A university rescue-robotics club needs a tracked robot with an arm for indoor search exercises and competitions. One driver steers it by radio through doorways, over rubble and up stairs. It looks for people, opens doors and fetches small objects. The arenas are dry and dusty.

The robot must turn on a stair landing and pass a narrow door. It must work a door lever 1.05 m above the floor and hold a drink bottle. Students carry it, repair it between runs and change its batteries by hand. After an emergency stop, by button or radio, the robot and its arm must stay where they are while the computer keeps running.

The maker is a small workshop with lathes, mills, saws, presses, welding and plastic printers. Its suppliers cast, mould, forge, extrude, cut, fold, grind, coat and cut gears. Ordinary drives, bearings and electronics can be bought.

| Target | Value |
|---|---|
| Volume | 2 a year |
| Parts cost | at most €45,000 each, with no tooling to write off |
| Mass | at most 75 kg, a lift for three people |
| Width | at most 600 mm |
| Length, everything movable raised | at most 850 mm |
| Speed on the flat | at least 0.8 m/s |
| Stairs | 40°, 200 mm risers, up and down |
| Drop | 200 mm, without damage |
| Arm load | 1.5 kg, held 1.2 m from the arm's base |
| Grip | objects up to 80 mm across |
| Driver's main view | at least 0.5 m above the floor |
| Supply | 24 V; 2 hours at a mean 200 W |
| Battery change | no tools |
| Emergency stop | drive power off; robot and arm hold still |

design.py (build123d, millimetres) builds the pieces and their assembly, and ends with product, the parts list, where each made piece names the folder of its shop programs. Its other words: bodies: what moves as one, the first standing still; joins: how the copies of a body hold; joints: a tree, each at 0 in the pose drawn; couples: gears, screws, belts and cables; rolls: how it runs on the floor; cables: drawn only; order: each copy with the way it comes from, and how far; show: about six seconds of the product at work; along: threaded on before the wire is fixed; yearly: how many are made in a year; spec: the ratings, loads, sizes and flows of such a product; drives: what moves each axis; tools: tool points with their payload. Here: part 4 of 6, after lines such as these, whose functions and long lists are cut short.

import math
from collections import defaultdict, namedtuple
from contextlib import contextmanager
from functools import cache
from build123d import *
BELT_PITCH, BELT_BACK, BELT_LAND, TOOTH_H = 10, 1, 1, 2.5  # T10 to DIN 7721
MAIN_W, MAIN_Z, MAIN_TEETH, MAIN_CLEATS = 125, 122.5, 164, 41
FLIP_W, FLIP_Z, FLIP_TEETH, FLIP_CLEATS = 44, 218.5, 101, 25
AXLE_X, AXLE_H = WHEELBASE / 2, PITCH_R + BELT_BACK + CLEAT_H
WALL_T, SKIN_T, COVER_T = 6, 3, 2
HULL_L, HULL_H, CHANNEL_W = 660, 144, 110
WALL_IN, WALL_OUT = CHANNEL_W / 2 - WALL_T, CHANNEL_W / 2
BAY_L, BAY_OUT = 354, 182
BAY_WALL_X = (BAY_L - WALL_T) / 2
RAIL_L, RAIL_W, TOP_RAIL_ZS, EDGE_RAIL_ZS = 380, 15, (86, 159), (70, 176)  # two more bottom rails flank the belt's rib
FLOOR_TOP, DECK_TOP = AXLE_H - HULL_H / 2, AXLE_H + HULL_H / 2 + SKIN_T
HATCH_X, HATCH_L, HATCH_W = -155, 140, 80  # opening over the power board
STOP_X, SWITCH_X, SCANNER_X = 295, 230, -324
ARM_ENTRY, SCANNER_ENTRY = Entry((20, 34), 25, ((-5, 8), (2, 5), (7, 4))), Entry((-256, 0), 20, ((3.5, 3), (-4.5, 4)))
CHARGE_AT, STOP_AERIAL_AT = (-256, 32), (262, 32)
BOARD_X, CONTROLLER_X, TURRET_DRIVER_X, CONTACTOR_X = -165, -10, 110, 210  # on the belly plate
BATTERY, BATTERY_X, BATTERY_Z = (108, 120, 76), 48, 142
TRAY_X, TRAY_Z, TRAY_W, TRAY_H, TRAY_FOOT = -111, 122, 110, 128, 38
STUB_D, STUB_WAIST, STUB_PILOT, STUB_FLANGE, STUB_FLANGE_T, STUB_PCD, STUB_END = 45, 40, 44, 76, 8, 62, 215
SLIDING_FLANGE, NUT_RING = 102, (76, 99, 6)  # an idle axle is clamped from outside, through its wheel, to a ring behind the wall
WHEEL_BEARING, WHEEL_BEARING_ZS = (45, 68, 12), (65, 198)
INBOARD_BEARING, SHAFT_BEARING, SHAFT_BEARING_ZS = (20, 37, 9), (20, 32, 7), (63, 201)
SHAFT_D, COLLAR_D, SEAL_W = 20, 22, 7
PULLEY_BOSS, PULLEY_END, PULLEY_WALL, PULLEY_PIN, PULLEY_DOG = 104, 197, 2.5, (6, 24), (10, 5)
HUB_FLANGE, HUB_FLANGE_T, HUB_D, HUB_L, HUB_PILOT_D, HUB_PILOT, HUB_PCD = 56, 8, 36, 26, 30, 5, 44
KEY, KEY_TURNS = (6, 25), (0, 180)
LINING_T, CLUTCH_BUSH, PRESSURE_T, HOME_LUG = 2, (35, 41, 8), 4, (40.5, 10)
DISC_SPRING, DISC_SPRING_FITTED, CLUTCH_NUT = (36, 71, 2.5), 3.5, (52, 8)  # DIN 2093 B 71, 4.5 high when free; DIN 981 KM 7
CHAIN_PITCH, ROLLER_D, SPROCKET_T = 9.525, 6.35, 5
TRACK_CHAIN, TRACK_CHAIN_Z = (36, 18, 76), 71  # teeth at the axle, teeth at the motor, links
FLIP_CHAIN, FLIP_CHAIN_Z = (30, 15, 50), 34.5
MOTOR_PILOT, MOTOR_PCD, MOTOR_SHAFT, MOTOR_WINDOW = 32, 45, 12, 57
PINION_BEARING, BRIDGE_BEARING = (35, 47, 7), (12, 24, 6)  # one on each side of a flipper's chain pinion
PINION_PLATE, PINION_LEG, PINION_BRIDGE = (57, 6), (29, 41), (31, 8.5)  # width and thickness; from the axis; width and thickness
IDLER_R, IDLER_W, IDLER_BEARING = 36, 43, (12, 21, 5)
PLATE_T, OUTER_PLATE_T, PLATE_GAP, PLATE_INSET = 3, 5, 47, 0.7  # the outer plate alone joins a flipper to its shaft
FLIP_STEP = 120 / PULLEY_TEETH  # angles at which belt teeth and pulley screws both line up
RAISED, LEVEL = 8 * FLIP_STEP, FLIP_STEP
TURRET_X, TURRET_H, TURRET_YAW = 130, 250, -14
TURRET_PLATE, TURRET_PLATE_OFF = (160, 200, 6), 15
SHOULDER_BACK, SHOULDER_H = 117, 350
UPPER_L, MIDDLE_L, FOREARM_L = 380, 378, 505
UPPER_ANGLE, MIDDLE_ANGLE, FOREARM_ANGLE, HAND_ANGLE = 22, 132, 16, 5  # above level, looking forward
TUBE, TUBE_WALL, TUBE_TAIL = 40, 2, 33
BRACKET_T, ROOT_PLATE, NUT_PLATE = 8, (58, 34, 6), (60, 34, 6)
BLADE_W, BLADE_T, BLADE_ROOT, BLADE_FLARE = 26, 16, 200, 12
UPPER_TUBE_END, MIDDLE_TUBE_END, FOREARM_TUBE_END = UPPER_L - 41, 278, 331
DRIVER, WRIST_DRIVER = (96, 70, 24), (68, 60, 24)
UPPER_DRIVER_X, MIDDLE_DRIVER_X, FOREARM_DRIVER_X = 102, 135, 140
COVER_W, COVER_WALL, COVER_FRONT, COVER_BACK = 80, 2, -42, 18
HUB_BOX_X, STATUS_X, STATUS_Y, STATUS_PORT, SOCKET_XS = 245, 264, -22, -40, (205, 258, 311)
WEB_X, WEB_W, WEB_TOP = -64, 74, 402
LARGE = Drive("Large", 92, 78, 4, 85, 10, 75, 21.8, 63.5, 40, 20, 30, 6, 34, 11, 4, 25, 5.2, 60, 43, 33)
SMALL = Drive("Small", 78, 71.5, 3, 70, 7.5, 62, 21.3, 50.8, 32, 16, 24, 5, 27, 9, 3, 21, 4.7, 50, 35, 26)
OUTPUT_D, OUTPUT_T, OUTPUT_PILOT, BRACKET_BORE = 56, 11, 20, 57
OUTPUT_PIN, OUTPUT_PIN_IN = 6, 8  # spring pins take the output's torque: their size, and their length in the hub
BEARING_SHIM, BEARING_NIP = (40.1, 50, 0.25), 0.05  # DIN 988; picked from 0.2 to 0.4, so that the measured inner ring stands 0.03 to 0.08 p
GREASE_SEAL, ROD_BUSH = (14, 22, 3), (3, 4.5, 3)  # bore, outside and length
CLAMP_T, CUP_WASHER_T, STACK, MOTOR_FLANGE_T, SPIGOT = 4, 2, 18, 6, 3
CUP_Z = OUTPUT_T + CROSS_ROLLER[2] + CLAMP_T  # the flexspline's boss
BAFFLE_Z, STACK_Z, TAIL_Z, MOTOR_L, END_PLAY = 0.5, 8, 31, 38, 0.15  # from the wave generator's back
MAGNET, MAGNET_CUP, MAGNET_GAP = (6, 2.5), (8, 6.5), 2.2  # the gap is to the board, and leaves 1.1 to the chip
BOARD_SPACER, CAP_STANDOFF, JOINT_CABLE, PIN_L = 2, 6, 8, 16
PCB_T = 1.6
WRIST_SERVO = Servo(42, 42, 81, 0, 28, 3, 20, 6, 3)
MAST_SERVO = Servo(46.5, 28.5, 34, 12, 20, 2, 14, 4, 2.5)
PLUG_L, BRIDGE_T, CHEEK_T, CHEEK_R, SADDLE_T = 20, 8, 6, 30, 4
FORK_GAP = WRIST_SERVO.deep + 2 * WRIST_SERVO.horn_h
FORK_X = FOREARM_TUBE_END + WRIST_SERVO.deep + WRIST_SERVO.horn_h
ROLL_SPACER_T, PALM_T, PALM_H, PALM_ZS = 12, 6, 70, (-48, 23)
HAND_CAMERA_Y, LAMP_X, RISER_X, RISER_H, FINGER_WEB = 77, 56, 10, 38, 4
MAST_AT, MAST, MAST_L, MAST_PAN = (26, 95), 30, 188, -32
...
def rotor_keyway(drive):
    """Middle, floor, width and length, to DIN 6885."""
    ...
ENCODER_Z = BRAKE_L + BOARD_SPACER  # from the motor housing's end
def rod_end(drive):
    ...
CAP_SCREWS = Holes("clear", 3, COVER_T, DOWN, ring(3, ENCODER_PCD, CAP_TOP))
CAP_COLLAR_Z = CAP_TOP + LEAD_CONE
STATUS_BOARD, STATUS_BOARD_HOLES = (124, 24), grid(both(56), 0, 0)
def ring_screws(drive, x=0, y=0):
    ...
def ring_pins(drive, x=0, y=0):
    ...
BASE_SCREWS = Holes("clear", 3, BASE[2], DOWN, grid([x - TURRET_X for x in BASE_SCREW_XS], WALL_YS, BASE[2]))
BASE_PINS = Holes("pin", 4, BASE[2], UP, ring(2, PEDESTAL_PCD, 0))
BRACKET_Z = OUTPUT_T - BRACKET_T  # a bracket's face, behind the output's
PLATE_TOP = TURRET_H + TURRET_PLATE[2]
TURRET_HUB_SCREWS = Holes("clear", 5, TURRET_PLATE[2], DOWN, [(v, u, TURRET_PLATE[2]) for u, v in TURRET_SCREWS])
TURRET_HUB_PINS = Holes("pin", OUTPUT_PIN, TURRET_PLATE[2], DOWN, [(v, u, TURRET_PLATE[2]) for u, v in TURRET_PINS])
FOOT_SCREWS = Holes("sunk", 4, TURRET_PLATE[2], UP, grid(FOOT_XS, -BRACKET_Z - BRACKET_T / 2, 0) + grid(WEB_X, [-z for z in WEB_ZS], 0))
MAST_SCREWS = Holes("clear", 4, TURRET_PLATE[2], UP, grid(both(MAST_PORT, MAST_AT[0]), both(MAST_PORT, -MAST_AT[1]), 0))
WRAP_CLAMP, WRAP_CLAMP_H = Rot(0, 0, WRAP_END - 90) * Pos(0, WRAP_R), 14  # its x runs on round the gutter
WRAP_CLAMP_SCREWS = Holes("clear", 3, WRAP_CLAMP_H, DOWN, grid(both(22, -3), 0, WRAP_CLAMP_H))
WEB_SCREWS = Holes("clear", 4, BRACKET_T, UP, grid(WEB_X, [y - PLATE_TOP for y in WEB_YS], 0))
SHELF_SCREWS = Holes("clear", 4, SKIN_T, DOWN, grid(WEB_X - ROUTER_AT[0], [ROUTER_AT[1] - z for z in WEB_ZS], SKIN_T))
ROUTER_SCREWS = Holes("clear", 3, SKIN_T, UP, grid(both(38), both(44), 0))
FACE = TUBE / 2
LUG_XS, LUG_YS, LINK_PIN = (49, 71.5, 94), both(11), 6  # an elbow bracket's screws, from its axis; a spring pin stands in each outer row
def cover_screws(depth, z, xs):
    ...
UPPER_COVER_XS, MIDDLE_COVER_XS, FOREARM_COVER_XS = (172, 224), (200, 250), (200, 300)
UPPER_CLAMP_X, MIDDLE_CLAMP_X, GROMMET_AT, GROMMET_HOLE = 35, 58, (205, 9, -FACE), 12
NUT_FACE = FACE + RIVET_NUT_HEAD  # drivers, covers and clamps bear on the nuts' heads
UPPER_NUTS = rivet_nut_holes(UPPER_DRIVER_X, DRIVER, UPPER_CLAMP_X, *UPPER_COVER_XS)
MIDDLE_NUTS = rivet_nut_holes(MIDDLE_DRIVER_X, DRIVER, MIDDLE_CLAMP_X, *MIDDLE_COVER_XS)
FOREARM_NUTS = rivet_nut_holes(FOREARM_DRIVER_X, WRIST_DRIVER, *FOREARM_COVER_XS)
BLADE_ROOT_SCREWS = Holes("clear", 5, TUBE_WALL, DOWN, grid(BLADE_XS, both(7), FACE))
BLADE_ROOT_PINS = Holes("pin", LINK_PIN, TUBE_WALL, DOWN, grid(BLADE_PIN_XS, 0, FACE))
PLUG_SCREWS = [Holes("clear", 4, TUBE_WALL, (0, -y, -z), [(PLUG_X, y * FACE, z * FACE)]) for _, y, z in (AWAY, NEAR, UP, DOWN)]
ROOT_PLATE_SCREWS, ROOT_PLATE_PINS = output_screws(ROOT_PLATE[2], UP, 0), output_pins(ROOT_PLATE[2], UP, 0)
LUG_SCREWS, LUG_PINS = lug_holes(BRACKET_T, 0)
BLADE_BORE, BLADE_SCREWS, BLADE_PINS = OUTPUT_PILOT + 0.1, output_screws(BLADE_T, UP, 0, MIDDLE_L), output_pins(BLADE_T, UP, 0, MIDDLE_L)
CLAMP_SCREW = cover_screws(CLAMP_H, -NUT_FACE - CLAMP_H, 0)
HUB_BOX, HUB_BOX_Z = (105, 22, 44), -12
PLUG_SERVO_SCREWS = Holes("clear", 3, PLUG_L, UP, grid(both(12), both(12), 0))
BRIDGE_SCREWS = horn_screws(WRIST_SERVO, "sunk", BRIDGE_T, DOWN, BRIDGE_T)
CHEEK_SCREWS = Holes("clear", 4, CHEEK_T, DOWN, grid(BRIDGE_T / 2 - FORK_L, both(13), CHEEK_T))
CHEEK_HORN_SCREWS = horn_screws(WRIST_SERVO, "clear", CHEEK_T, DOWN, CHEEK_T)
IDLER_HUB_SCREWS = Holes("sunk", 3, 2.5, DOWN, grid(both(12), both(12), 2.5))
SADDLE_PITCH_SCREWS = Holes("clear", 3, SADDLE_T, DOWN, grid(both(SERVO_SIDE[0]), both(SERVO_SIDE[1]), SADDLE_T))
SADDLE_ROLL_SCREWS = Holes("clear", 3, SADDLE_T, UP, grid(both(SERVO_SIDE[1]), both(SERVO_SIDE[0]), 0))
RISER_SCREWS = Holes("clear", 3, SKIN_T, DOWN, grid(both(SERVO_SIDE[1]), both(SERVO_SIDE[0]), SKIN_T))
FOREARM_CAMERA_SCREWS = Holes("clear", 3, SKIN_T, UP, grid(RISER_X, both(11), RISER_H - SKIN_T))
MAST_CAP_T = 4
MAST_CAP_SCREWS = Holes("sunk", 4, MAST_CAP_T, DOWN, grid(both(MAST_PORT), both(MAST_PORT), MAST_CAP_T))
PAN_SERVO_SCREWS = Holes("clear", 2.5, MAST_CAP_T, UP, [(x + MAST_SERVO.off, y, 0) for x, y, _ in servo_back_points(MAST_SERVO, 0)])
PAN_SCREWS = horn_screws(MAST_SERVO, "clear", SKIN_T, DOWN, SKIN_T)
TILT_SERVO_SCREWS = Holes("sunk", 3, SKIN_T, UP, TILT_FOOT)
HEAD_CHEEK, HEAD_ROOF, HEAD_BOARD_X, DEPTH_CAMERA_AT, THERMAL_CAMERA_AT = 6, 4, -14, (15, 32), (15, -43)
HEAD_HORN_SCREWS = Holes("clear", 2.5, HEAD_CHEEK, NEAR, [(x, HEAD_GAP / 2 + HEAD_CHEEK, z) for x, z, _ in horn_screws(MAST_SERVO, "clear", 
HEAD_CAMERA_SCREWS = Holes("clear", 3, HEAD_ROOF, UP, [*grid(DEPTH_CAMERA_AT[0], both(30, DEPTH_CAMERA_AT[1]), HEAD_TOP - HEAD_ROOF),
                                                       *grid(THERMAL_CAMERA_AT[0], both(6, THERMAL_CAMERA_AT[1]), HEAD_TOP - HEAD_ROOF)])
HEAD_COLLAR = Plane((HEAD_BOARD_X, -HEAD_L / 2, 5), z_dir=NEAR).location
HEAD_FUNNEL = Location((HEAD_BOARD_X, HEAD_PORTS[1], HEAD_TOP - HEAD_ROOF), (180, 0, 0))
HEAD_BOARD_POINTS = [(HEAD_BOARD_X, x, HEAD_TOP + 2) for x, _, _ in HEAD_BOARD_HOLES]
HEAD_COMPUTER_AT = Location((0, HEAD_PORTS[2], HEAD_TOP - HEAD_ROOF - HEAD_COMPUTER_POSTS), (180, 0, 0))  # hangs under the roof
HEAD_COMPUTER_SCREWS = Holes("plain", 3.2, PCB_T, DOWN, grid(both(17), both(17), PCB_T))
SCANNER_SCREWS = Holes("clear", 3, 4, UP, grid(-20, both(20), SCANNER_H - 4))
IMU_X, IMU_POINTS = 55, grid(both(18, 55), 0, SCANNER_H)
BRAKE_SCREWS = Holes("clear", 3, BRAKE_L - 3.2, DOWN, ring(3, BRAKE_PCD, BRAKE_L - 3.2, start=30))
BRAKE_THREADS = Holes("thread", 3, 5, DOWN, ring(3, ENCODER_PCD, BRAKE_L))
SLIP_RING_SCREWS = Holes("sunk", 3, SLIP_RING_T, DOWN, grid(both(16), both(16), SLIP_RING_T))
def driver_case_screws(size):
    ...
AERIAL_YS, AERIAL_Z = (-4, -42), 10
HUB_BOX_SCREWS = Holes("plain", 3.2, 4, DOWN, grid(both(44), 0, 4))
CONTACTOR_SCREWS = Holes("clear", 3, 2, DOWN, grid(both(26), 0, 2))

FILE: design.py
def make_cable_entry(size):
    r = size.hole / 2
    with BuildPart() as entry:
        revolve(turned([(0, 2), (r + 2, 2, 0.8), (r + 2, 0), (r, 0), (r, -SKIN_T - 0.05), (r + 0.5, -SKIN_T - 0.05), (r - 0.3, -7), (r - 1.5, -7), (r - 1.5, -2), (0, -2)]), Axis.Z)
        with Locations((0, 0, -2)), PolarLocations(r, 4, 45):  # slits between the barbs
            Box(6, 1.5, 5, align=UNDER, mode=Mode.SUBTRACT)
        for x, d in size.cables:
            with Locations((x, 0)):
                Hole(d / 2)
    return entry.part


# ---------------------------------------------------------------- where each copy lies, in the order of assembly

PLACES, BODIES, JOINS, ORDER = defaultdict(list), defaultdict(list, hull=[]), [], []
JOINTS, COUPLES, DRIVES, SCREWS, DRIVE_ENDS, HUBS = [], [], [], {}, {}, {}
BENCHES = [ORDER]
# The controller keeps links from meeting: it moves these out of the way before a joint runs through its whole range.
CLEAR_FIRST = {**{f"rear {side} flipper": {f"front {side} flipper": -160} for side in ("left", "right")}, "second elbow": {"shoulder": 68, "elbow": -110}, "wrist": {"hand roll": 180}}


def point(frame, *at):
    return [round(v, 3) for v in (frame * Pos(*at)).position]


def heading(frame, way):
    return [round(v, 5) for v in (frame * Pos(*way)).position - frame.position]


def place(piece, body, at):
    PLACES[piece].append(at)
    BODIES[body].append(f"{piece}-{len(PLACES[piece])}")
    return BODIES[body][-1]


def step(names, frame, way, travel=90):
    BENCHES[-1].append({"put": names, **(way if isinstance(way, dict) else {"from": heading(frame, way), "travel": travel})})
    return names


def put(piece, body, *places, way=UP, travel=90):
    """Puts copies of a piece in one step; they come from "way", as the first of them sees it."""
    names = step([place(piece, body, at) for at in places], places[0], way, travel)
    return names if len(places) > 1 else names[0]


def unit(*parts, way=UP, travel=90):
    """Puts the parts (piece, body, place) of one bought unit together."""
    return step([place(*part) for part in parts], parts[0][2], way, travel)


def bearing(name, inner, outer, at, way=UP, travel=90):
    return unit((f"{name} inner ring", inner, at), (f"{name} outer ring", outer, at), way=way, travel=travel)


def screws(form, long, body, frame, holes, d=None, travel=None):
    d = d or holes.d
    name = f"{form} screw {'' if form == 'Tapping' else 'M'}{d}x{long}"
    SCREWS[name] = (form, d, long)
    return put(name, body, *(frame * at for at in mouths(holes)), travel=travel or long + 10)


def pins(long, body, frame, holes, *pieces):
    """Drives spring pins through pieces, flush with the holes' mouths."""
    for pin in put(f"Spring pin {holes.d}x{long}", body, *(frame * at for at in mouths(holes)), travel=long + 40):
        for piece in pieces:
            join(pin, piece, "press")


def clamps(form, long, frame, holes, first, washers=True, travel=None):
    """Screws that lock a take-up. The first two are only run in, and hold the piece; all are tightened with the last, once belt or chain is taut."""
    holes = holes._replace(points=[at for k, at in enumerate(holes.points) if (k % 3 == 0) == first])
    if washers:
        put(f"Washer M{holes.d}", "hull", *(frame * at for at in mouths(holes)), travel=20)
    screws(form, long, "hull", frame * Pos(0, 0, WASHERS[holes.d][2] * washers), holes, travel=travel)


def from_behind(holes):
    """The same holes, entered from their other end."""
    return holes._replace(way=tuple(-Vector(holes.way)), points=[tuple(Vector(p) + Vector(holes.way) * holes.depth) for p in holes.points])


def join(a, b, how):
    JOINS.append([a, b, how])


@contextmanager
def aside(name, frame, way, travel=150):
    """What is put meanwhile is built on the bench, and then comes in as one."""
    BENCHES.append([])
    yield
    ORDER.append({"group": name, "steps": BENCHES.pop()})
    step(["@" + name], frame, way, travel)


def hinge(name, on, frame, span=None, axis=None, moves=None):
    JOINTS.append({"name": name, "type": "hinge", "on": on, "moves": moves or name, "at": point(frame, 0, 0, 0), "axis": axis or heading(frame, UP),
                   **({"range": list(span)} if span else {}), **({"after": CLEAR_FIRST[name]} if name in CLEAR_FIRST else {})})


def drive(joint, by, rated, peak, speed, brake=False):
    DRIVES.append({"joint": joint, "by": list(by), "rated": rated, "peak": peak, "speed": speed, "brake": brake})


WORLD, FLIP, LAID = Location(), Rot(180, 0, 0), {"in_place": "threaded"}
SIDES = {"left": Pos(0, 0, AXLE_H) * Rot(90, 0, 0), "right": Rot(0, 0, 180) * Pos(0, 0, AXLE_H) * Rot(90, 0, 0)}
Corner = namedtuple("Corner", "name x frame angle")
CORNERS = {side: [Corner(f"{end} {side}", x * s, frame * Pos(x * s, 0, 0), lift if s > 0 else 180 - lift)
                  for end, x, lift in (("front", -AXLE_X, RAISED if side == "left" else LEVEL), ("rear", AXLE_X, LEVEL))]
           for (side, frame), s in zip(SIDES.items(), (1, -1))}
PULLEYS, STUBS = {}, {}
# Rated and peak torque are the gear sets'; the motors give 0.87 and 0.54 N m x 160 x 0.65, and the brakes hold 160 N m.
LARGE_RATINGS, SMALL_RATINGS = (87, 200, 60), (52, 120, 70)


def idle_first(side):
    return sorted(CORNERS[side], key=lambda corner: corner.x)


def edge_on(frame, x, y, z):
    """For a plate that stands across a frame's x axis, from x back, with its own x along the frame's z."""
    return frame * Plane((x, y, z), x_dir=UP, z_dir=LEFT).location


def facing_forward(frame, x, y):
    return frame * Plane((x, y, 0), x_dir=UP, z_dir=RIGHT).location


def in_keyway(frame, floor, z):
    return frame * Plane((floor, 0, z), x_dir=UP, z_dir=RIGHT).location


def fit_keys(body, turn, z, lift, along):
    for at in (turn * Rot(0, 0, angle) for angle in KEY_TURNS):
        put("Shaft key", body, in_keyway(at, SHAFT_D / 2 - KEY_DEPTH, z), way={"path": [heading(at, (KEY_DEPTH + lift, 0, 0)), heading(at, (0, 0, along))]})


def fit_clutch(body, turn):
    """Its nut is set on the bench, against a torque wrench. Returns the sprocket."""
    put("Clutch hub", body, turn)
    put("Clutch bush", body, turn * Pos(0, 0, CLUTCH_FACE - CLUTCH_BUSH[2]), way=DOWN)
    stack, z = [], CLUTCH_FACE
    for piece, thick in (("Clutch lining", LINING_T), ("Flipper sprocket", SPROCKET_T), ("Clutch lining", LINING_T), ("Pressure plate", PRESSURE_T),
                         ("Clutch spring", DISC_SPRING_FITTED), ("Clutch nut", CLUTCH_NUT[1])):
        z -= thick
        stack.append(put(piece, body, turn * Pos(0, 0, z), way=DOWN, travel=40))
    return stack[1]


def servo_frame(side, corner):
    return SIDES[side] * Pos(math.copysign(SERVO_X, corner.x), 0, WALL_OUT)


def guard_frame(corner):
    return corner.frame * Rot(0, 0, 180 * (corner.x > 0))


def fit_flipper_drive(side, corner):
    flipper, servo = f"{corner.name} flipper", f"{corner.name} servo"
    turn = corner.frame * Rot(0, 0, corner.angle)
    hinge(flipper, "hull", corner.frame, axis=AWAY)
    for name, z, way in zip(("Inboard bearing", "Shaft bearing"), SHAFT_BEARING_ZS, (DOWN, UP)):
        bearing(name, flipper, "hull", corner.frame * Pos(0, 0, z), way, 40)
    put("Flipper shaft", flipper, turn, travel=200)
    join(put("Shaft seal", "hull", corner.frame * Pos(0, 0, STUB_END - SEAL_W), travel=50), STUBS[corner.name], "press")
    fit_keys(flipper, turn, KEY_ZS[0], 0.2, -50)
    with aside(f"{corner.name} clutch", turn, DOWN, 60):
        wheel = fit_clutch(flipper, turn)
    fit_end_screw(flipper, turn * Pos(0, 0, SHAFT_ENDS[0]) * FLIP)
    inward, phase, at = 180 * (corner.x > 0), (corner.angle + 90) % 180 - 90, servo_frame(side, corner)
    horn = at * Rot(0, 0, inward + phase * FLIP_CHAIN[0] / FLIP_CHAIN[1])
    plate, bridge = (at * Rot(0, 0, inward) * Pos(0, 0, z - WALL_OUT) for z in (PINION_PLATE_Z, PINION_BRIDGE_Z))
    hinge(servo, "hull", at, axis=AWAY)
    with aside(f"{corner.name} servo unit", at, DOWN):
        motor = unit(("Flipper servo", "hull", at * FLIP), ("Flipper servo horn", servo, horn * FLIP))
        horn *= Pos(0, 0, FLIP_CHAIN_Z - WALL_OUT)
        put("Servo frame", "hull", at * FLIP)
        spacer = put("Horn spacer", servo, horn * Pos(0, 0, SPROCKET_T / 2), way=DOWN)
        with aside(f"{corner.name} pinion plate", plate, DOWN, 60):
            seat = put("Pinion plate", "hull", plate)
            join(bearing("Pinion bearing", servo, "hull", plate)[1], seat, "press")
        screws("Sunk", 20, "hull", plate, FLIP_SERVO_SCREWS)
        horn *= Pos(0, 0, -SPROCKET_T / 2)
        pinion = put("Servo sprocket", servo, horn, way=DOWN)
        pins(24, servo, horn, PINION_PINS, pinion, spacer)
        screws("Cap", 25, servo, horn, PINION_SCREWS)
    clamps("Cap", 14, at, SERVO_CLAMPS, first=True)
    chain = put("Raised flipper chain" if corner.angle == RAISED else "Flipper chain", "hull", corner.frame * Pos(0, 0, FLIP_CHAIN_Z) * Rot(0, 0, inward) * Rot(180 * (phase < 0), 0, 0), way=LAID)
    with aside(f"{corner.name} pinion bridge", bridge, DOWN, 60):
        seat = put("Pinion bridge", "hull", bridge)
        join(bearing("Bridge bearing", servo, "hull", bridge * Pos(0, 0, PINION_BRIDGE[1] - BRIDGE_BEARING[2]))[1], seat, "press")
    screws("Button", 30, "hull", bridge, PINION_BRIDGE_SCREWS)
    with aside(f"{corner.name} guard", turn, DOWN, 60):
        put("Chain guard", "hull", guard_frame(corner))
        put("Home switch", "hull", guard_frame(corner) * HOME_SWITCH_AT)
        screws("Button", 6, "hull", guard_frame(corner), HOME_SWITCH_SCREWS)
    COUPLES.append({"follows": servo, "drive": flipper, "between": [pinion, wheel], "belt": chain})
    drive(flipper, motor, 85, 100, 85)


def fit_end_screw(body, frame):
    put("End washer", body, frame)
    screws("Button", 16, body, frame, Holes("clear", 8, 2, DOWN, [(0, 0, 2)]))


def fit_wheel(side, corner):
    driven = corner.x > 0
    wheel = f"{side} track" if driven else f"{side} idle wheel"
    hinge(wheel, "hull", corner.frame, axis=AWAY)
    with aside(f"{corner.name} wheel", corner.frame, UP, 200):
        HUBS[corner.name] = hub = put("Wheel hub", wheel, corner.frame)
        for z, way in zip(WHEEL_BEARING_ZS, (DOWN, UP)):
            join(bearing("Wheel bearing", "hull", wheel, corner.frame * Pos(0, 0, z), way)[1], hub, "press")
        PULLEYS[corner.name] = put("Main pulley", wheel, corner.frame, travel=150)
        join(PULLEYS[corner.name], hub, "press")
        pins(PULLEY_PIN[1], wheel, corner.frame, WHEEL_PINS, hub, PULLEYS[corner.name])
        if driven:
            at = corner.frame * Pos(0, 0, TRACK_CHAIN_Z - SPROCKET_T / 2)
            PULLEYS[side] = put("Track sprocket", wheel, at, way=DOWN)
            screws("Button", 12, wheel, at, TRACK_SPROCKET_SCREWS)
    join(put("Wheel circlip", "hull", corner.frame * Pos(0, 0, CIRCLIP_GROOVE[1]), travel=50), STUBS[corner.name], "snap")


def fit_side(side):
    frame, wall, shaft, (idle, driven) = SIDES[side], SIDES[side] * Pos(0, 0, WALL_IN), f"{side} motor shaft", idle_first(side)
    plate = put("Inner wall", "hull", wall)
    join(put("Grommet edging", "hull", wall * Pos(NARROW_WAY[:2]), travel=20), plate, "snap")
    STUBS[driven.name] = put("Stub axle", "hull", driven.frame)
    screws("Button", 14, "hull", wall, DRIVEN_STUB_SCREWS)
    STUBS[idle.name] = put("Sliding stub axle", "hull", idle.frame)
    put("Nut ring", "hull", idle.frame * Pos(0, 0, WALL_IN - NUT_RING[2]), way=DOWN)
    clamps("Cap", 20, idle.frame, STUB_CLAMPS, first=True, washers=False)
    for name, x in zip(("Closed bay wall", "Bay wall"), both(BAY_WALL_X)):
        put(name, "hull", edge_on(frame, x + WALL_T / 2, 0, WALL_OUT), way=RIGHT)
    screws("Button", 12, "hull", wall, BAY_WALL_SCREWS)
    for corner in CORNERS[side]:
        fit_flipper_drive(side, corner)
    screws("Tapping", 13, "hull", wall, GUARD_SCREWS, 2.9)
    at = frame * Pos(MOTOR_X, 0, WALL_OUT)
    hinge(shaft, "hull", at, axis=AWAY)
    with aside(f"{side} motor", at, UP, 230):
        motor = unit(("Track motor", "hull", at), ("Track motor shaft", shaft, at))
        put("Motor plate", "hull", at)
        screws("Button", 14, "hull", at, MOTOR_SCREWS)
        pinion = put("Motor sprocket", shaft, at * Pos(0, 0, TRACK_CHAIN_Z - WALL_OUT))
        put("Set screw M4x8", shaft, at * Plane((0, MOTOR_SHAFT / 2 + 8, TRACK_CHAIN_Z - WALL_OUT + 12), z_dir=AWAY).location, travel=20)
    clamps("Button", 12, at, MOTOR_CLAMPS, first=True)
    for corner in CORNERS[side]:
        fit_wheel(side, corner)
    chain = put("Track chain", "hull", frame * Pos(AXLE_X, 0, TRACK_CHAIN_Z) * Rot(0, 0, 180), way=LAID)
    clamps("Button", 12, at, MOTOR_CLAMPS, first=False)
    COUPLES.append({"follows": shaft, "drive": f"{side} track", "between": [pinion, PULLEYS[side]], "belt": chain})
    drive(f"{side} track", motor, 25, 60, 645, brake=True)  # 0.6 N m x 26 x 2 x 0.8


def fit_driver(name, body, frame, size=DRIVER):
    unit((name, body, frame), (f"{name} plug", body, frame * Pos(-size[0] / 2, 0, 4)))
    screws("Button", 25 if body == "hull" else 30, body, frame, driver_case_screws(size))


def fit_floor():
    under = Pos(0, 0, FLOOR_TOP - SKIN_T)
    with aside("floor", WORLD, DOWN, 200):
        put("Floor", "hull", under)
        for frame, name in zip(SIDES.values(), ("Computer", "Stop receiver")):
            tray = frame * BATTERY_TRAY
            holder = put("Battery tray", "hull", tray, way=AWAY)
            screws("Button", 6, "hull", tray, BATTERY_TRAY_SCREWS)
            for insert in put("Door insert", "hull", *(tray * at for at in mouths(DOOR_INSERTS)), travel=20):
                join(insert, holder, "press")
            put("Battery plug", "hull", tray * PLUG_SEAT, way=DOWN, travel=30)
            screws("Tapping", 9.5, "hull", tray * PLUG_SEAT, BATTERY_PLUG_SCREWS, 2.9)
            tray = frame * Plane((TRAY_X, -HULL_H / 2, TRAY_Z), x_dir=RIGHT, z_dir=AWAY).location
            put("Electronics tray", "hull", tray)
            screws("Button", 5, "hull", tray, TRAY_FOOT_SCREWS)
            put(name, "hull", tray * Plane((TRAY_T, 0, TRAY_MIDDLE), x_dir=UP, z_dir=RIGHT).location, way=RIGHT, travel=150)
            screws("Button", 8, "hull", tray, TRAY_UNIT_SCREWS)
    screws("Button", 10, "hull", under, FLOOR_SCREWS)


def fit_belly():
    under, top = Pos(0, 0, BELLY_TOP - SKIN_T), Pos(0, 0, BELLY_TOP)
    with aside("belly", WORLD, DOWN):
        put("Belly plate", "hull", under)
        put("Board standoff", "hull", *(top * Pos(p) for p in STANDOFF_SCREWS.points))
        screws("Button", 8, "hull", under, STANDOFF_SCREWS)
        put("Power board", "hull", POWER_BOARD_AT)
        screws("Button", 6, "hull", POWER_BOARD_AT, Holes("clear", 3, PCB_T, DOWN, [(x, y, PCB_T) for x, y, _ in POWER_BOARD_HOLES]))
        fit_driver("Track controller", "hull", top * Pos(CONTROLLER_X, 0, 0))
        fit_driver("Joint driver", "hull", top * Pos(TURRET_DRIVER_X, 0, 0))
        put("Contactor", "hull", top * Pos(CONTACTOR_X, 0, 0))
        screws("Button", 5, "hull", top * Pos(CONTACTOR_X, 0, 0), CONTACTOR_SCREWS)
    screws("Button", 12, "hull", under, BELLY_SCREWS)


def fit_end(name, frame):
    with aside(name, frame, UP):
        put("End plate", "hull", frame)
        put("Drive camera", "hull", frame * Pos(0, REAR_CAMERA_Y, -22), way=DOWN)
        screws("Button", 8, "hull", frame, END_CAMERA_SCREWS)
        put("Fan filter", "hull", frame * Pos(0, FAN_Y, -FILTER_T), way=DOWN)
        put("Fan", "hull", frame * Pos(0, FAN_Y, -FILTER_T - 15), way=DOWN)
        screws("Tapping", 16, "hull", frame, FAN_SCREWS, 2.9)
    screws("Button", 10, "hull", frame, END_SCREWS)
    put("Tension screw", "hull", frame * mouths(TENSION_SCREW)[0], travel=45)


def fit_tie(body, collar, piece):
    join(put("Cable tie", body, collar * Pos(0, 0, TIE_SEAT / 2 + 0.5), way={"in_place": "tied"}), piece, "tie")


def fit_joint(name, size, fixed, turning, frame, output, bracket, bracket_at, span, ratings, own=None):
    """A strain wave joint on the bench: "frame" lies on its housing and "output" on its hub; "own" names a hub and cap of its own. Returns its bracket."""
    rotor, kind, back = f"{name} rotor", size.name, generator_back(size)
    hinge(name, fixed, frame, span, moves=turning)
    hinge(rotor, fixed, frame)
    case = put(f"{kind} gear housing", fixed, frame)
    race, _ = bearing("Crossed roller bearing", turning, fixed, frame * Pos(0, 0, OUTPUT_T), DOWN)
    put("Bearing shim", turning, output * Pos(0, 0, OUTPUT_T - BEARING_SHIM[2]), way=DOWN)
    HUBS[name] = hub = put(f"{own or kind} output hub", turning, output, way=DOWN)
    join(race, hub, "press")
    bracket = put(bracket, fixed, bracket_at, way=DOWN, travel=120)
    pins(PIN_L, fixed, frame * Pos(0, 0, BRACKET_Z), ring_pins(size), bracket, case)
    screws("Button", 16, fixed, frame * Pos(0, 0, BRACKET_Z), ring_screws(size))
    put(f"{kind} clamp ring", turning, output * Pos(0, 0, CUP_Z - CLAMP_T))
    put(f"{kind} circular spline", fixed, frame * Pos(0, 0, spline_z(size)))
    cup = put(f"{kind} flexspline", turning, output * Pos(0, 0, spline_z(size)))
    washer = output * Pos(0, 0, CUP_Z + boss_t(size))
    pins(PIN_L, turning, washer, cup_pins(size, "pin", PIN_L, 0), cup, hub)
    put(f"{kind} cup washer", turning, washer)
    screws("Cap", 20, turning, washer, cup_screws(size, CUP_WASHER_T), travel=50)
    join(bearing("Nose bearing", rotor, turning, frame * Pos(0, 0, NOSE_Z))[1], hub, "press")
    rod = put(f"{kind} encoder rod", turning, output, travel=120)
    with aside(rotor, frame, UP):
        z, floor, _, _ = rotor_keyway(size)
        shaft = put(f"{kind} rotor shaft", rotor, frame)
        magnets = put(f"{kind} rotor", rotor, frame * Pos(0, 0, back + STACK_Z))
        baffle = put(f"{kind} grease baffle", fixed, frame * Pos(0, 0, back + BAFFLE_Z), way=DOWN)
        join(put("Grease seal", fixed, frame * Pos(0, 0, back + BAFFLE_Z), way=DOWN), baffle, "press")
        put(f"{kind} rotor key", rotor, in_keyway(frame, floor, z), travel=30)
        generator = put(f"{kind} wave generator", rotor, frame * Pos(0, 0, spline_z(size)), way=DOWN)
        put("Set screw M3x5", rotor, frame * Plane((0, size.shaft / 2 + 5, back - size.hub_h / 2), z_dir=AWAY).location, travel=40)
        join(put("Rod bush", rotor, frame * Pos(0, 0, shaft_end(size) - ROD_BUSH[2]), travel=20), shaft, "press")
        join(bearing("Tail bearing", rotor, fixed, frame * Pos(0, 0, back + TAIL_Z))[0], shaft, "press")
    with aside(f"{name} motor", frame, UP):
        housing = put(f"{kind} motor housing", fixed, frame)
        stator, _ = unit(*((f"{kind} {part}", fixed, frame * Pos(0, 0, back + STACK_Z)) for part in ("stator", "windings")), way=DOWN)
    screws("Cap", 25 if size is LARGE else 20, fixed, frame, spline_screws(size), travel=60)
    end = frame * Pos(0, 0, back + MOTOR_L)
    DRIVE_ENDS[name] = (fixed, end)
    unit(("Joint brake", fixed, end), ("Joint brake disc", rotor, end))
    screws("Cap", 16, fixed, end, BRAKE_SCREWS)
    holder = put("Magnet cup", turning, output * Pos(0, 0, rod_end(size) + MAGNET[1] - MAGNET_CUP[1]))
    magnet = put("Encoder magnet", turning, output * Pos(0, 0, rod_end(size)))
    put("Board spacer", fixed, *(end * at for at in mouths(BRAKE_THREADS)), travel=20)
    put("Encoder board", fixed, end * Pos(0, 0, ENCODER_Z + PCB_T) * FLIP, way=DOWN)
    put("Cap standoff", fixed, *(end * Pos(0, 0, BOARD_SPACER + PCB_T) * at for at in mouths(BRAKE_THREADS)), travel=20)
    cap = put(f"{own or kind} end cap", fixed, end)
    screws("Button", 5, fixed, end, CAP_SCREWS)
    fit_tie(fixed, end * Pos(0, 0, CAP_COLLAR_Z) * Rot(0, 0, 180), cap)
    for pair in ((rod, hub), (holder, rod), (magnet, holder), (magnets, shaft), (stator, housing), (baffle, housing)):
        join(*pair, "glue")
    COUPLES.append({"follows": rotor, "drive": name, "ratio": -160, "between": [generator, cup], "unit": True})
    drive(name, (stator, magnets), *ratings, brake=True)
    return bracket

def fit_deck():
    under, top, base = Pos(0, 0, DECK_TOP - SKIN_T), Pos(0, 0, DECK_TOP), Pos(TURRET_X, 0, DECK_TOP)
    with aside("deck", WORLD, UP):
        deck = put("Deck", "hull", under)
        with aside("turret joint", WORLD, UP):
            pedestal = fit_joint("turret", LARGE, "hull", "turret", TURRET_JOINT, TURRET * Pos(0, 0, TURRET_H) * Rot(0, 0, 90) * FLIP,
                                 "Pedestal", TURRET_JOINT * Pos(0, 0, BRACKET_Z), both(170), LARGE_RATINGS, own="Turret")
            pins(PIN_L, "hull", base, BASE_PINS, put("Pedestal base", "hull", base, way=DOWN), pedestal)
        screws("Button", 20, "hull", under, PEDESTAL_SCREWS)
        unit(("Stop button body", "hull", top * Pos(STOP_X, 0, 0)), ("Stop button head", "hull", top * Pos(STOP_X, 0, 0)))
        put("Stop button nut", "hull", under * Pos(STOP_X, 0, -6), way=DOWN)
        join(put("Main switch", "hull", top * Pos(SWITCH_X, 0, 0)), deck, "snap")
        for name, entry in (("Arm cable entry", ARM_ENTRY), ("Scanner cable entry", SCANNER_ENTRY)):
            join(put(name, "hull", top * Pos(entry.at)), deck, "snap")
        for name, at in (("Charge socket", CHARGE_AT), ("Stop aerial", STOP_AERIAL_AT)):
            put(name, "hull", top * Pos(at))
            put("Socket nut", "hull", under * Pos(at) * FLIP, travel=30)
    screws("Button", 10, "hull", under, DECK_SCREWS)
    screws("Button", 20, "hull", base, BASE_SCREWS)
    put("Cable tray", "hull", base)
    screws("Button", 6, "hull", base, GUTTER_SCREWS)
    with aside("scanner", WORLD, UP):
        put("Scanner post", "hull", POST)
        unit(("Scanner base", "hull", POST * Pos(0, 0, SCANNER_H)), ("Scanner window", "hull", POST * Pos(0, 0, SCANNER_H + 32)))
        screws("Button", 8, "hull", POST, SCANNER_SCREWS)
        put("Inertial unit", "hull", POST * Pos(IMU_X, 0, SCANNER_H))
        screws("Tapping", 6.5, "hull", POST * Pos(0, 0, PCB_T), Holes("plain", 2.9, 4, DOWN, IMU_POINTS))
    screws("Button", 10, "hull", POST, POST_SCREWS)


def fit_hatch():
    """It closes the hull, once the leads from deck and bays are plugged to the power board under it."""
    put("Hatch", "hull", Pos(HATCH_X, 0, DECK_TOP))
    screws("Button", 5, "hull", Pos(HATCH_X, 0, DECK_TOP), HATCH_SCREWS)


def fit_cleats(name, body, frame, loop, count, belt):
    for copy in put(name, body, *(frame * loop.at((k + 0.5) * loop.length / count, BELT_BACK) for k in range(count)), travel=150):
        join(copy, belt, "weld")


def fit_rails(frame):
    put("Sill block", "hull", *(frame * at for at in SILL_PLACES), way=AWAY, travel=20)
    for z in BOTTOM_RAIL_ZS:
        at = frame * Pos(0, 0, z) * FLIP * Pos(0, HULL_H / 2 + SKIN_T, -RAIL_W / 2)
        put("Bottom rail", "hull", at, way=AWAY)
        for long, holes in ((20, RAIL_END_SCREWS), (20 if z == BOTTOM_RAIL_ZS[-1] else 12, RAIL_MIDDLE_SCREWS)):
            screws("Sunk", long, "hull", at * Pos(0, -RECESS, 0), holes)
    for z in TOP_RAIL_ZS:
        at = frame * Pos(0, HULL_H / 2 + SKIN_T, z - RAIL_W / 2)
        put("Top rail", "hull", at, way=AWAY)
        screws("Sunk", 25, "hull", at, TOP_RAIL_SCREWS)


def fit_track(side):
    frame, (idle, driven) = SIDES[side], idle_first(side)
    fit_rails(frame)
    belt = put("Main belt", "hull", frame * Pos(0, 0, MAIN_Z), way=LAID)
    fit_cleats("Main cleat", "hull", frame * Pos(0, 0, MAIN_Z), MAIN_LOOP, MAIN_CLEATS, belt)
    clamps("Cap", 20, idle.frame, STUB_CLAMPS, first=False, washers=False, travel=170)  # the tension screw has drawn the belt taut; the flippers' chains follow
    for corner in CORNERS[side]:
        clamps("Cap", 14, servo_frame(side, corner), SERVO_CLAMPS, first=False, travel=150)
    put("Side cover", "hull", frame * Pos(0, 0, BAY_OUT))
    for long, holes in ((8, SIDE_COVER_SCREWS), (10, SILL_SCREWS)):
        screws("Button", long, "hull", frame * Pos(0, 0, BAY_OUT), holes)
    COUPLES.append({"follows": f"{side} idle wheel", "drive": f"{side} track", "between": [PULLEYS[idle.name], PULLEYS[driven.name]], "belt": belt})


def fit_battery(side):
    at = SIDES[side] * Pos(*DOOR_AT, BAY_OUT)
    put("Battery", "hull", SIDES[side] * BATTERY_TRAY * Pos(0, TRAY_WALL, 0), travel=160)
    with aside(f"{side} door", at, UP):
        door = put("Battery door", "hull", at)
        join(put("Battery pad", "hull", at, way=DOWN), door, "glue")
    put("Thumb screw", "hull", *(at * mouth for mouth in mouths(DOOR_SCREWS)), travel=20)


def fit_flipper(side, corner):
    flipper, idler, wheel = f"{corner.name} flipper", f"{corner.name} tip", f"{side} track" if corner.x > 0 else f"{side} idle wheel"
    turn = corner.frame * Rot(0, 0, corner.angle)
    inside, outside = turn * Pos(0, 0, FLIP_Z - PLATE_GAP / 2), turn * Pos(0, 0, FLIP_Z + PLATE_GAP / 2)
    tip, tip_screw = inside * Pos(FLIP_L, 0, 0), Holes("clear", 5, PLATE_T, DOWN, [(FLIP_L, 0, PLATE_T)])
    hinge(idler, flipper, tip, axis=AWAY)
    with aside(f"{corner.name} inner frame", turn, UP):
        put("Inner flipper plate", flipper, inside * Pos(0, 0, -PLATE_T))
        pulley = put("Flipper pulley", wheel, corner.frame * Rot(0, 0, 240 * (round(corner.angle / FLIP_STEP) % 3)))
        for at in (WORLD, FLIP):
            put("Flipper rail", flipper, turn * Pos(0, 0, FLIP_Z) * at * FLIP_EDGE, way=AWAY)
        put("Flipper spacer", flipper, *(inside * Pos(x, y) for x, y in SPACER_POINTS))
        screws("Button", 12, flipper, inside * Pos(0, 0, -PLATE_T), INNER_PLATE_SCREWS)
        put("Tip axle", flipper, tip)
        screws("Button", 12, flipper, inside * Pos(0, 0, -PLATE_T), from_behind(tip_screw))
        put("Distance ring", flipper, tip)
        with aside(idler, turn, UP):
            roller = put("Tip idler", idler, tip * Pos(0, 0, 2))
            for z, way in ((2, DOWN), (2 + IDLER_W - IDLER_BEARING[2], UP)):
                join(bearing("Idler bearing", flipper, idler, tip * Pos(0, 0, z), way)[1], roller, "press")
        put("Distance ring", flipper, tip * Pos(0, 0, 2 + IDLER_W))
    join(pulley, HUBS[corner.name], "press")
    put(f"Washer M{TIE_M}", wheel, *(corner.frame * at for at in mouths(from_behind(TIE_SCREWS))), travel=60)
    screws("Cap", 130, wheel, corner.frame * Pos(0, 0, WASHERS[TIE_M][2]), from_behind(TIE_SCREWS), travel=180)
    belt = put("Flipper belt", flipper, turn * Pos(0, 0, FLIP_Z), way=LAID)
    fit_cleats("Flipper cleat", flipper, turn * Pos(0, 0, FLIP_Z), FLIP_LOOP, FLIP_CLEATS, belt)
    fit_keys(flipper, turn, KEY_ZS[1], 1, 50)
    put("Keyed hub", flipper, outside * FLIP, way=DOWN)
    put("Outer flipper plate", flipper, outside)
    screws("Button", 12, flipper, outside, FLIPPER_HUB_SCREWS)
    screws("Button", 14, flipper, outside, OUTER_PLATE_SCREWS)
    screws("Button", 14, flipper, outside * Pos(0, 0, OUTER_PLATE_T - PLATE_T), tip_screw)
    fit_end_screw(flipper, outside * Pos(0, 0, HUB_PILOT))
    COUPLES.append({"follows": idler, "drive": wheel, "between": [roller, pulley], "belt": belt})


BELLY_TOP, BATTERY_TRAY = FLOOR_TOP - SKIN_T, Pos(BATTERY_X, -HULL_H / 2, BATTERY_Z)
POWER_BOARD_AT, POST = Pos(BOARD_X, 0, BELLY_TOP + 10), Pos(SCANNER_X, 0, DECK_TOP)
TURRET_JOINT = Pos(TURRET_X, 0, TURRET_H) * FLIP
TURRET = Pos(TURRET_X, 0, 0) * Rot(0, 0, 180 + TURRET_YAW)
TURRET_CLAMP, ARM = TURRET * Pos(0, 0, PLATE_TOP) * WRAP_CLAMP, TURRET * Rot(90, 0, 0)
ELBOW_OUT = -FACE - OUTPUT_T  # an elbow's output face, from the middle of the tube that carries it
SHOULDER = ARM * Pos(-SHOULDER_BACK, SHOULDER_H, 0)
UPPER = SHOULDER * Rot(0, 0, UPPER_ANGLE) * Pos(0, 0, -FACE)
ELBOW = UPPER * Pos(UPPER_L, 0, ELBOW_OUT) * Rot(0, 0, 180)
MIDDLE = UPPER * Pos(UPPER_L, 0, ELBOW_OUT - FACE) * Rot(0, 0, MIDDLE_ANGLE - UPPER_ANGLE)
BLADE_END = MIDDLE * Pos(MIDDLE_L, 0, FACE - TUBE_WALL)
FOREARM = BLADE_END * Rot(0, 0, FOREARM_ANGLE - MIDDLE_ANGLE) * Pos(0, 0, -ELBOW_OUT)
FORK = FOREARM * Pos(FOREARM_L, 0, 0)
WRIST = FORK * Rot(0, 0, HAND_ANGLE - FOREARM_ANGLE)
ROLL_UP = WRIST_SERVO.wide + SADDLE_T
HAND = WRIST * Pos(WRIST_SERVO.deep / 2 + WRIST_SERVO.horn_h + ROLL_SPACER_T, ROLL_UP, 0)
MAST_TOP = TURRET * Pos(MAST_AT[0], -MAST_AT[1], PLATE_TOP + MAST_L) * Rot(0, 0, 180)
PAN_SERVO = MAST_TOP * Pos(MAST_SERVO.off, 0, MAST_CAP_T + PLUG_ROOM + MAST_SERVO.deep)
PAN = PAN_SERVO * Rot(0, 0, 180 + MAST_PAN) * Pos(0, 0, MAST_SERVO.horn_h)
HEAD = PAN * Pos(TILT_OFF, 0, SKIN_T + MAST_SERVO.off + MAST_SERVO.long / 2)
SHELF = TURRET * Pos(ROUTER_AT[0], -ROUTER_AT[1], WEB_TOP)
UPPER_DRIVER, MIDDLE_DRIVER = (link * Pos(x, 0, -NUT_FACE) * FLIP for link, x in ((UPPER, UPPER_DRIVER_X), (MIDDLE, MIDDLE_DRIVER_X)))
FOREARM_DRIVER = FOREARM * Pos(FOREARM_DRIVER_X, 0, -NUT_FACE) * Rot(0, 180, 0)


def fit_turret():
    plate = TURRET * Pos(0, 0, TURRET_H)
    pins(TURRET_PLATE[2] + OUTPUT_PIN_IN, "turret", plate, TURRET_HUB_PINS, HUBS["turret"], "Turret plate-1")
    with aside("turret", WORLD, UP):
        put("Turret plate", "turret", plate)
        with aside("shoulder joint", WORLD, UP):
            bracket = ARM * Pos(0, PLATE_TOP, BRACKET_Z)
            fit_joint("shoulder", LARGE, "turret", "upper arm", SHOULDER, UPPER * Pos(0, 0, FACE), "Shoulder bracket", bracket,
                      (-5 - UPPER_ANGLE, 175 - UPPER_ANGLE), LARGE_RATINGS)
            put("Shoulder web", "turret", edge_on(ARM, WEB_X + BRACKET_T / 2, PLATE_TOP, OUTPUT_T), way=DOWN)
            screws("Button", 16, "turret", bracket, WEB_SCREWS)
        screws("Sunk", 16, "turret", plate, FOOT_SCREWS)
        with aside("mast", WORLD, UP):
            fit_mast()
        screws("Button", 16, "turret", plate, MAST_SCREWS)
    screws("Button", 12, "turret", plate, TURRET_HUB_SCREWS)
    put("Turret clamp", "turret", TURRET_CLAMP)
    screws("Button", 20, "turret", TURRET_CLAMP, WRAP_CLAMP_SCREWS)
    with aside("radio", WORLD, UP):
        put("Router shelf", "turret", SHELF)
        at = SHELF * Pos(0, 0, SKIN_T)
        unit(("Router", "turret", at), ("Router lid", "turret", at * Pos(2, 0, ROUTER[2] - 8)), *(("Aerial", "turret", at * Pos(-ROUTER[0] / 2, y, AERIAL_Z)) for y in AERIAL_YS))
        screws("Button", 8, "turret", SHELF, ROUTER_SCREWS)
    screws("Button", 12, "turret", SHELF, SHELF_SCREWS)
    fit_head()


def fit_mast():
    put("Mast post", "turret", MAST_TOP * Pos(0, 0, -MAST_L))
    put("Mast cap", "turret", MAST_TOP)
    screws("Sunk", 12, "turret", MAST_TOP, MAST_CAP_SCREWS)
    put("Servo spacer", "turret", *(MAST_TOP * Pos(x, y, MAST_CAP_T) for x, y, _ in PAN_SERVO_SCREWS.points), travel=20)
    hinge("mast pan", "turret", PAN_SERVO, both(150))
    drive("mast pan", unit(("Mast servo", "turret", PAN_SERVO), ("Mast servo horn", "mast pan", PAN * Pos(0, 0, -MAST_SERVO.horn_h))), 0.8, 4, 240)
    screws("Cap", 20, "turret", MAST_TOP, PAN_SERVO_SCREWS)


def fit_head():
    servo = HEAD * Plane((0, MAST_SERVO.deep / 2, 0), x_dir=UP, z_dir=AWAY).location
    hinge("mast tilt", "mast pan", servo, both(45))
    with aside("pan", PAN, UP):
        put("Pan plate", "mast pan", PAN)
        drive("mast tilt", unit(("Mast servo", "mast pan", servo), ("Mast servo horn", "mast tilt", servo), way=RIGHT), 0.8, 4, 240)
        screws("Sunk", 8, "mast pan", PAN, TILT_SERVO_SCREWS)
    screws("Cap", 8, "mast pan", PAN, PAN_SCREWS)
    with aside("sensor head", HEAD, UP):
        head = put("Sensor head", "mast tilt", HEAD)
        for collar in (HEAD_COLLAR, HEAD_FUNNEL * Pos(0, 0, LEAD_CONE)):
            fit_tie("mast tilt", HEAD * collar, head)
        put("Depth camera", "mast tilt", HEAD * Pos(*DEPTH_CAMERA_AT, HEAD_TOP))
        put("Thermal camera", "mast tilt", HEAD * Pos(*THERMAL_CAMERA_AT, HEAD_TOP))
        screws("Button", 8, "mast tilt", HEAD, HEAD_CAMERA_SCREWS)
        put("Head board", "mast tilt", HEAD * Pos(HEAD_BOARD_X, 0, HEAD_TOP + 2) * Rot(0, 0, 90))
        screws("Tapping", 6.5, "mast tilt", HEAD * Pos(0, 0, PCB_T), Holes("plain", 2.9, 4, DOWN, HEAD_BOARD_POINTS))
    screws("Cap", 12, "mast tilt", HEAD, HEAD_HORN_SCREWS)
    put("Head computer", "mast tilt", HEAD * HEAD_COMPUTER_AT, travel=50)
    screws("Tapping", 6.5, "mast tilt", HEAD * HEAD_COMPUTER_AT, HEAD_COMPUTER_SCREWS, 2.9)


def fit_root(body, link, clamp_x, joint):
    at = link * Pos(0, 0, FACE - TUBE_WALL - ROOT_PLATE[2])
    pins(PIN_L, body, at, ROOT_PLATE_PINS, f"Root plate-{len(PLACES['Root plate'])}", HUBS[joint])
    screws("Cap", 14, body, at, ROOT_PLATE_SCREWS, travel=50)
    put("Cable clamp", body, link * Pos(clamp_x, 0, 0), way=DOWN)
    screws("Button", 25, body, link * Pos(clamp_x, 0, 0), CLAMP_SCREW)


def fit_tube(name, body, link, nuts):
    tube = put(name, body, link)
    for nut in put("Rivet nut", body, *(link * at for at in mouths(nuts)), travel=20):
        join(nut, tube, "stake")
    return tube


def fit_root_plate(body, link, tube):
    join(put("Root plate", body, link * Pos(0, 0, FACE - TUBE_WALL - ROOT_PLATE[2]), way=LEFT), tube, "glue")


def fit_lug(name, body, link, nuts, joint, bracket):
    """Puts a tube behind an elbow bracket; "joint" has x along the bracket's lug."""
    with aside(name, joint, RIGHT):
        tube = fit_tube(name, body, link, nuts)
        plate = put("Nut plate", body, joint * Pos(LUG_XS[1], 0, OUTPUT_T + TUBE_WALL), way=LEFT)
        join(plate, tube, "glue")
        if link is UPPER:
            fit_root_plate(body, link, tube)
            join(put("Tube end", body, facing_forward(link, -TUBE_TAIL, 0), way=DOWN), tube, "glue")
            join(put("Grommet", body, link * Pos(GROMMET_AT) * FLIP, travel=20), tube, "snap")
    pins(PIN_L, body, joint * Pos(0, 0, BRACKET_Z), LUG_PINS, bracket, plate)
    screws("Button", 16, body, joint * Pos(0, 0, BRACKET_Z), LUG_SCREWS)


def fit_cover_screws(body, link, xs):
    screws("Button", 30, body, link, cover_screws(0, COVER_FRONT, xs))


def fit_links():
    fold = MIDDLE_ANGLE - UPPER_ANGLE
    with aside("upper arm", UPPER, DOWN):
        bracket = fit_joint("elbow", SMALL, "upper arm", "middle link", ELBOW, MIDDLE * Pos(0, 0, FACE), "Elbow bracket", ELBOW * Pos(0, 0, BRACKET_Z), both(145, -fold), SMALL_RATINGS)
        fit_lug("Upper arm tube", "upper arm", UPPER, UPPER_NUTS, ELBOW, bracket)
    fit_root("upper arm", UPPER, UPPER_CLAMP_X, "shoulder")
    fit_driver("Joint driver", "upper arm", UPPER_DRIVER)
    put("Upper arm cover", "upper arm", UPPER, way=DOWN)
    fit_cover_screws("upper arm", UPPER, UPPER_COVER_XS)
    blade = MIDDLE * Pos(0, 0, FACE - TUBE_WALL - BLADE_T)
    with aside("middle link", MIDDLE, DOWN):
        tube = fit_tube("Middle tube", "middle link", MIDDLE, MIDDLE_NUTS)
        fit_root_plate("middle link", MIDDLE, tube)
        pins(PIN_L, "middle link", MIDDLE, BLADE_ROOT_PINS, tube, put("Blade", "middle link", blade, way=RIGHT))
        screws("Button", 14, "middle link", MIDDLE, BLADE_ROOT_SCREWS)
    fit_root("middle link", MIDDLE, MIDDLE_CLAMP_X, "elbow")
    fit_driver("Joint driver", "middle link", MIDDLE_DRIVER)
    joint, fold = FOREARM * Pos(0, 0, ELBOW_OUT), MIDDLE_ANGLE - FOREARM_ANGLE
    with aside("forearm", FOREARM, UP):
        bracket = fit_joint("second elbow", SMALL, "forearm", "middle link", joint, BLADE_END, "Forearm bracket", joint * Pos(0, 0, BRACKET_Z), both(135, fold), SMALL_RATINGS)
        JOINTS[-2].update(on="middle link", moves="forearm")  # here the housing is the part that swings
        COUPLES[-1]["ratio"] *= -1
        fit_lug("Forearm tube", "forearm", FOREARM, FOREARM_NUTS, joint, bracket)
    pins(BLADE_T + OUTPUT_PIN_IN, "middle link", blade, BLADE_PINS, "Blade-1", HUBS["second elbow"])
    screws("Button", 22, "middle link", blade, BLADE_SCREWS)


def fit_forearm():
    servo = facing_forward(FOREARM, FORK_X - WRIST_SERVO.horn_h, 0)
    hinge("forearm roll", "forearm", servo, both(170), moves="fork")
    with aside("forearm roll", servo, UP):
        drive("forearm roll", unit(("Wrist servo", "forearm", servo), ("Wrist servo horn", "fork", servo)), 5.1, 10, 175)
        plug = servo * Pos(0, 0, -WRIST_SERVO.deep - PLUG_L)
        put("Servo plug", "forearm", plug, way=DOWN)
        screws("Cap", 25, "forearm", plug, PLUG_SERVO_SCREWS)
        put("Fork bridge", "fork", servo * Pos(0, 0, WRIST_SERVO.horn_h))
        screws("Sunk", 14, "fork", servo * Pos(0, 0, WRIST_SERVO.horn_h), BRIDGE_SCREWS)
        with aside("forearm camera", FOREARM, AWAY):
            put("Camera riser", "forearm", RISER)
            put("Drive camera", "forearm", RISER * Plane((RISER_X - 12, 0, RISER_H + 16), x_dir=AWAY, z_dir=RIGHT).location, way=AWAY)
            screws("Button", 8, "forearm", RISER, FOREARM_CAMERA_SCREWS, travel=50)
        screws("Button", 6, "forearm", RISER, RISER_SCREWS)
    for holes in PLUG_SCREWS:
        screws("Button", 10, "forearm", FOREARM, holes)
    fit_driver("Wrist controller", "forearm", FOREARM_DRIVER, WRIST_DRIVER)
    with aside("forearm cover", FOREARM, DOWN):
        put("Forearm cover", "forearm", FOREARM)
        sockets = [FOREARM * Plane((x, -COVER_W / 2, -28), x_dir=RIGHT, z_dir=NEAR).location for x in SOCKET_XS]
        put("Sensor socket", "forearm", *sockets)
        put("Socket nut", "forearm", *(at * Pos(0, 0, -COVER_WALL) * FLIP for at in sockets), way={"path": [heading(FOREARM, (0, 8.5, 0)), heading(FOREARM, (0, 0, 70))]})
    fit_cover_screws("forearm", FOREARM, FOREARM_COVER_XS)
    put("Middle cover", "middle link", MIDDLE, way=DOWN)
    fit_cover_screws("middle link", MIDDLE, MIDDLE_COVER_XS)
    box = FOREARM * Plane((HUB_BOX_X, COVER_W / 2, HUB_BOX_Z), x_dir=RIGHT, z_dir=AWAY).location
    put("Network switch", "forearm", box)
    screws("Tapping", 13, "forearm", box, HUB_BOX_SCREWS, 2.9, travel=40)
    put("Status board", "forearm", STATUS_AT)
    screws("Tapping", 9.5, "forearm", STATUS_AT * Pos(0, 0, PCB_T), Holes("plain", 2.9, 4, DOWN, STATUS_BOARD_HOLES))


STATUS_AT = FOREARM * Pos(STATUS_X, STATUS_Y, COVER_FRONT - 2) * FLIP
RISER = FOREARM * Plane((FOREARM_TUBE_END + WRIST_SERVO.deep / 2, WRIST_SERVO.wide / 2, 0), x_dir=RIGHT, z_dir=AWAY).location
ROLL_SERVO = facing_forward(WRIST, WRIST_SERVO.deep / 2, ROLL_UP)


def fit_wrist():
    half, saddle = Pos(0, 0, WRIST_SERVO.deep / 2), WRIST * Plane((0, WRIST_SERVO.wide / 2, 0), x_dir=RIGHT, z_dir=AWAY).location
    hinge("wrist", "fork", FORK, both(100, FOREARM_ANGLE - HAND_ANGLE))
    hinge("hand roll", "wrist", ROLL_SERVO, moves="hand")
    with aside("wrist", FORK, RIGHT):
        drive("hand roll", unit(("Wrist servo", "wrist", ROLL_SERVO), ("Wrist servo horn", "hand", ROLL_SERVO)), 5.1, 10, 175)
        put("Wrist saddle", "wrist", saddle, way=DOWN)
        screws("Button", 8, "wrist", saddle, SADDLE_ROLL_SCREWS)
        drive("wrist", unit(("Wrist servo horn", "fork", FORK * half), ("Wrist servo", "wrist", WRIST * half), way=NEAR)[::-1], 5.1, 10, 175)
        screws("Button", 8, "wrist", saddle, SADDLE_PITCH_SCREWS)
        put("Idler hub", "wrist", WRIST * FLIP * half)
        screws("Sunk", 8, "wrist", WRIST * FLIP * half, IDLER_HUB_SCREWS)
        far, near = (FORK * at * Pos(0, 0, FORK_GAP / 2) for at in (WORLD, FLIP))
        put("Horn cheek", "fork", far)
        screws("Button", 12, "fork", far, CHEEK_HORN_SCREWS)
        cheek_copy = put("Bearing cheek", "fork", near)
        inner, outer = bearing("Shaft bearing", "wrist", "fork", near)
        join(outer, cheek_copy, "glue")
        join(inner, "Idler hub-1", "press")
    for at in (far, near):
        screws("Button", 14, "fork", at, CHEEK_SCREWS)
    spacer = put("Roll spacer", "hand", ROLL_SERVO * Pos(0, 0, WRIST_SERVO.horn_h))
    put("Slip ring stator", "wrist", ROLL_SERVO)
    screws("Sunk", 8, "wrist", ROLL_SERVO, SLIP_RING_SCREWS)
    join(put("Slip ring rotor", "hand", ROLL_SERVO), spacer, "glue")


def fit_pivot_screws(plate, seats):
    put("Pivot washer", "hand", *(plate * at for at in mouths(seats)), travel=20)
    screws("Button", 8, "hand", plate * Pos(-0.8 * Vector(seats.way)), seats, 4)


def fit_hand_plate(at, lead_x):
    plate = put("Hand plate", "hand", at)
    join(put("Plate bush", "hand", at * Pos(lead_x, 0, 0), travel=20), plate, "glue")
    return plate
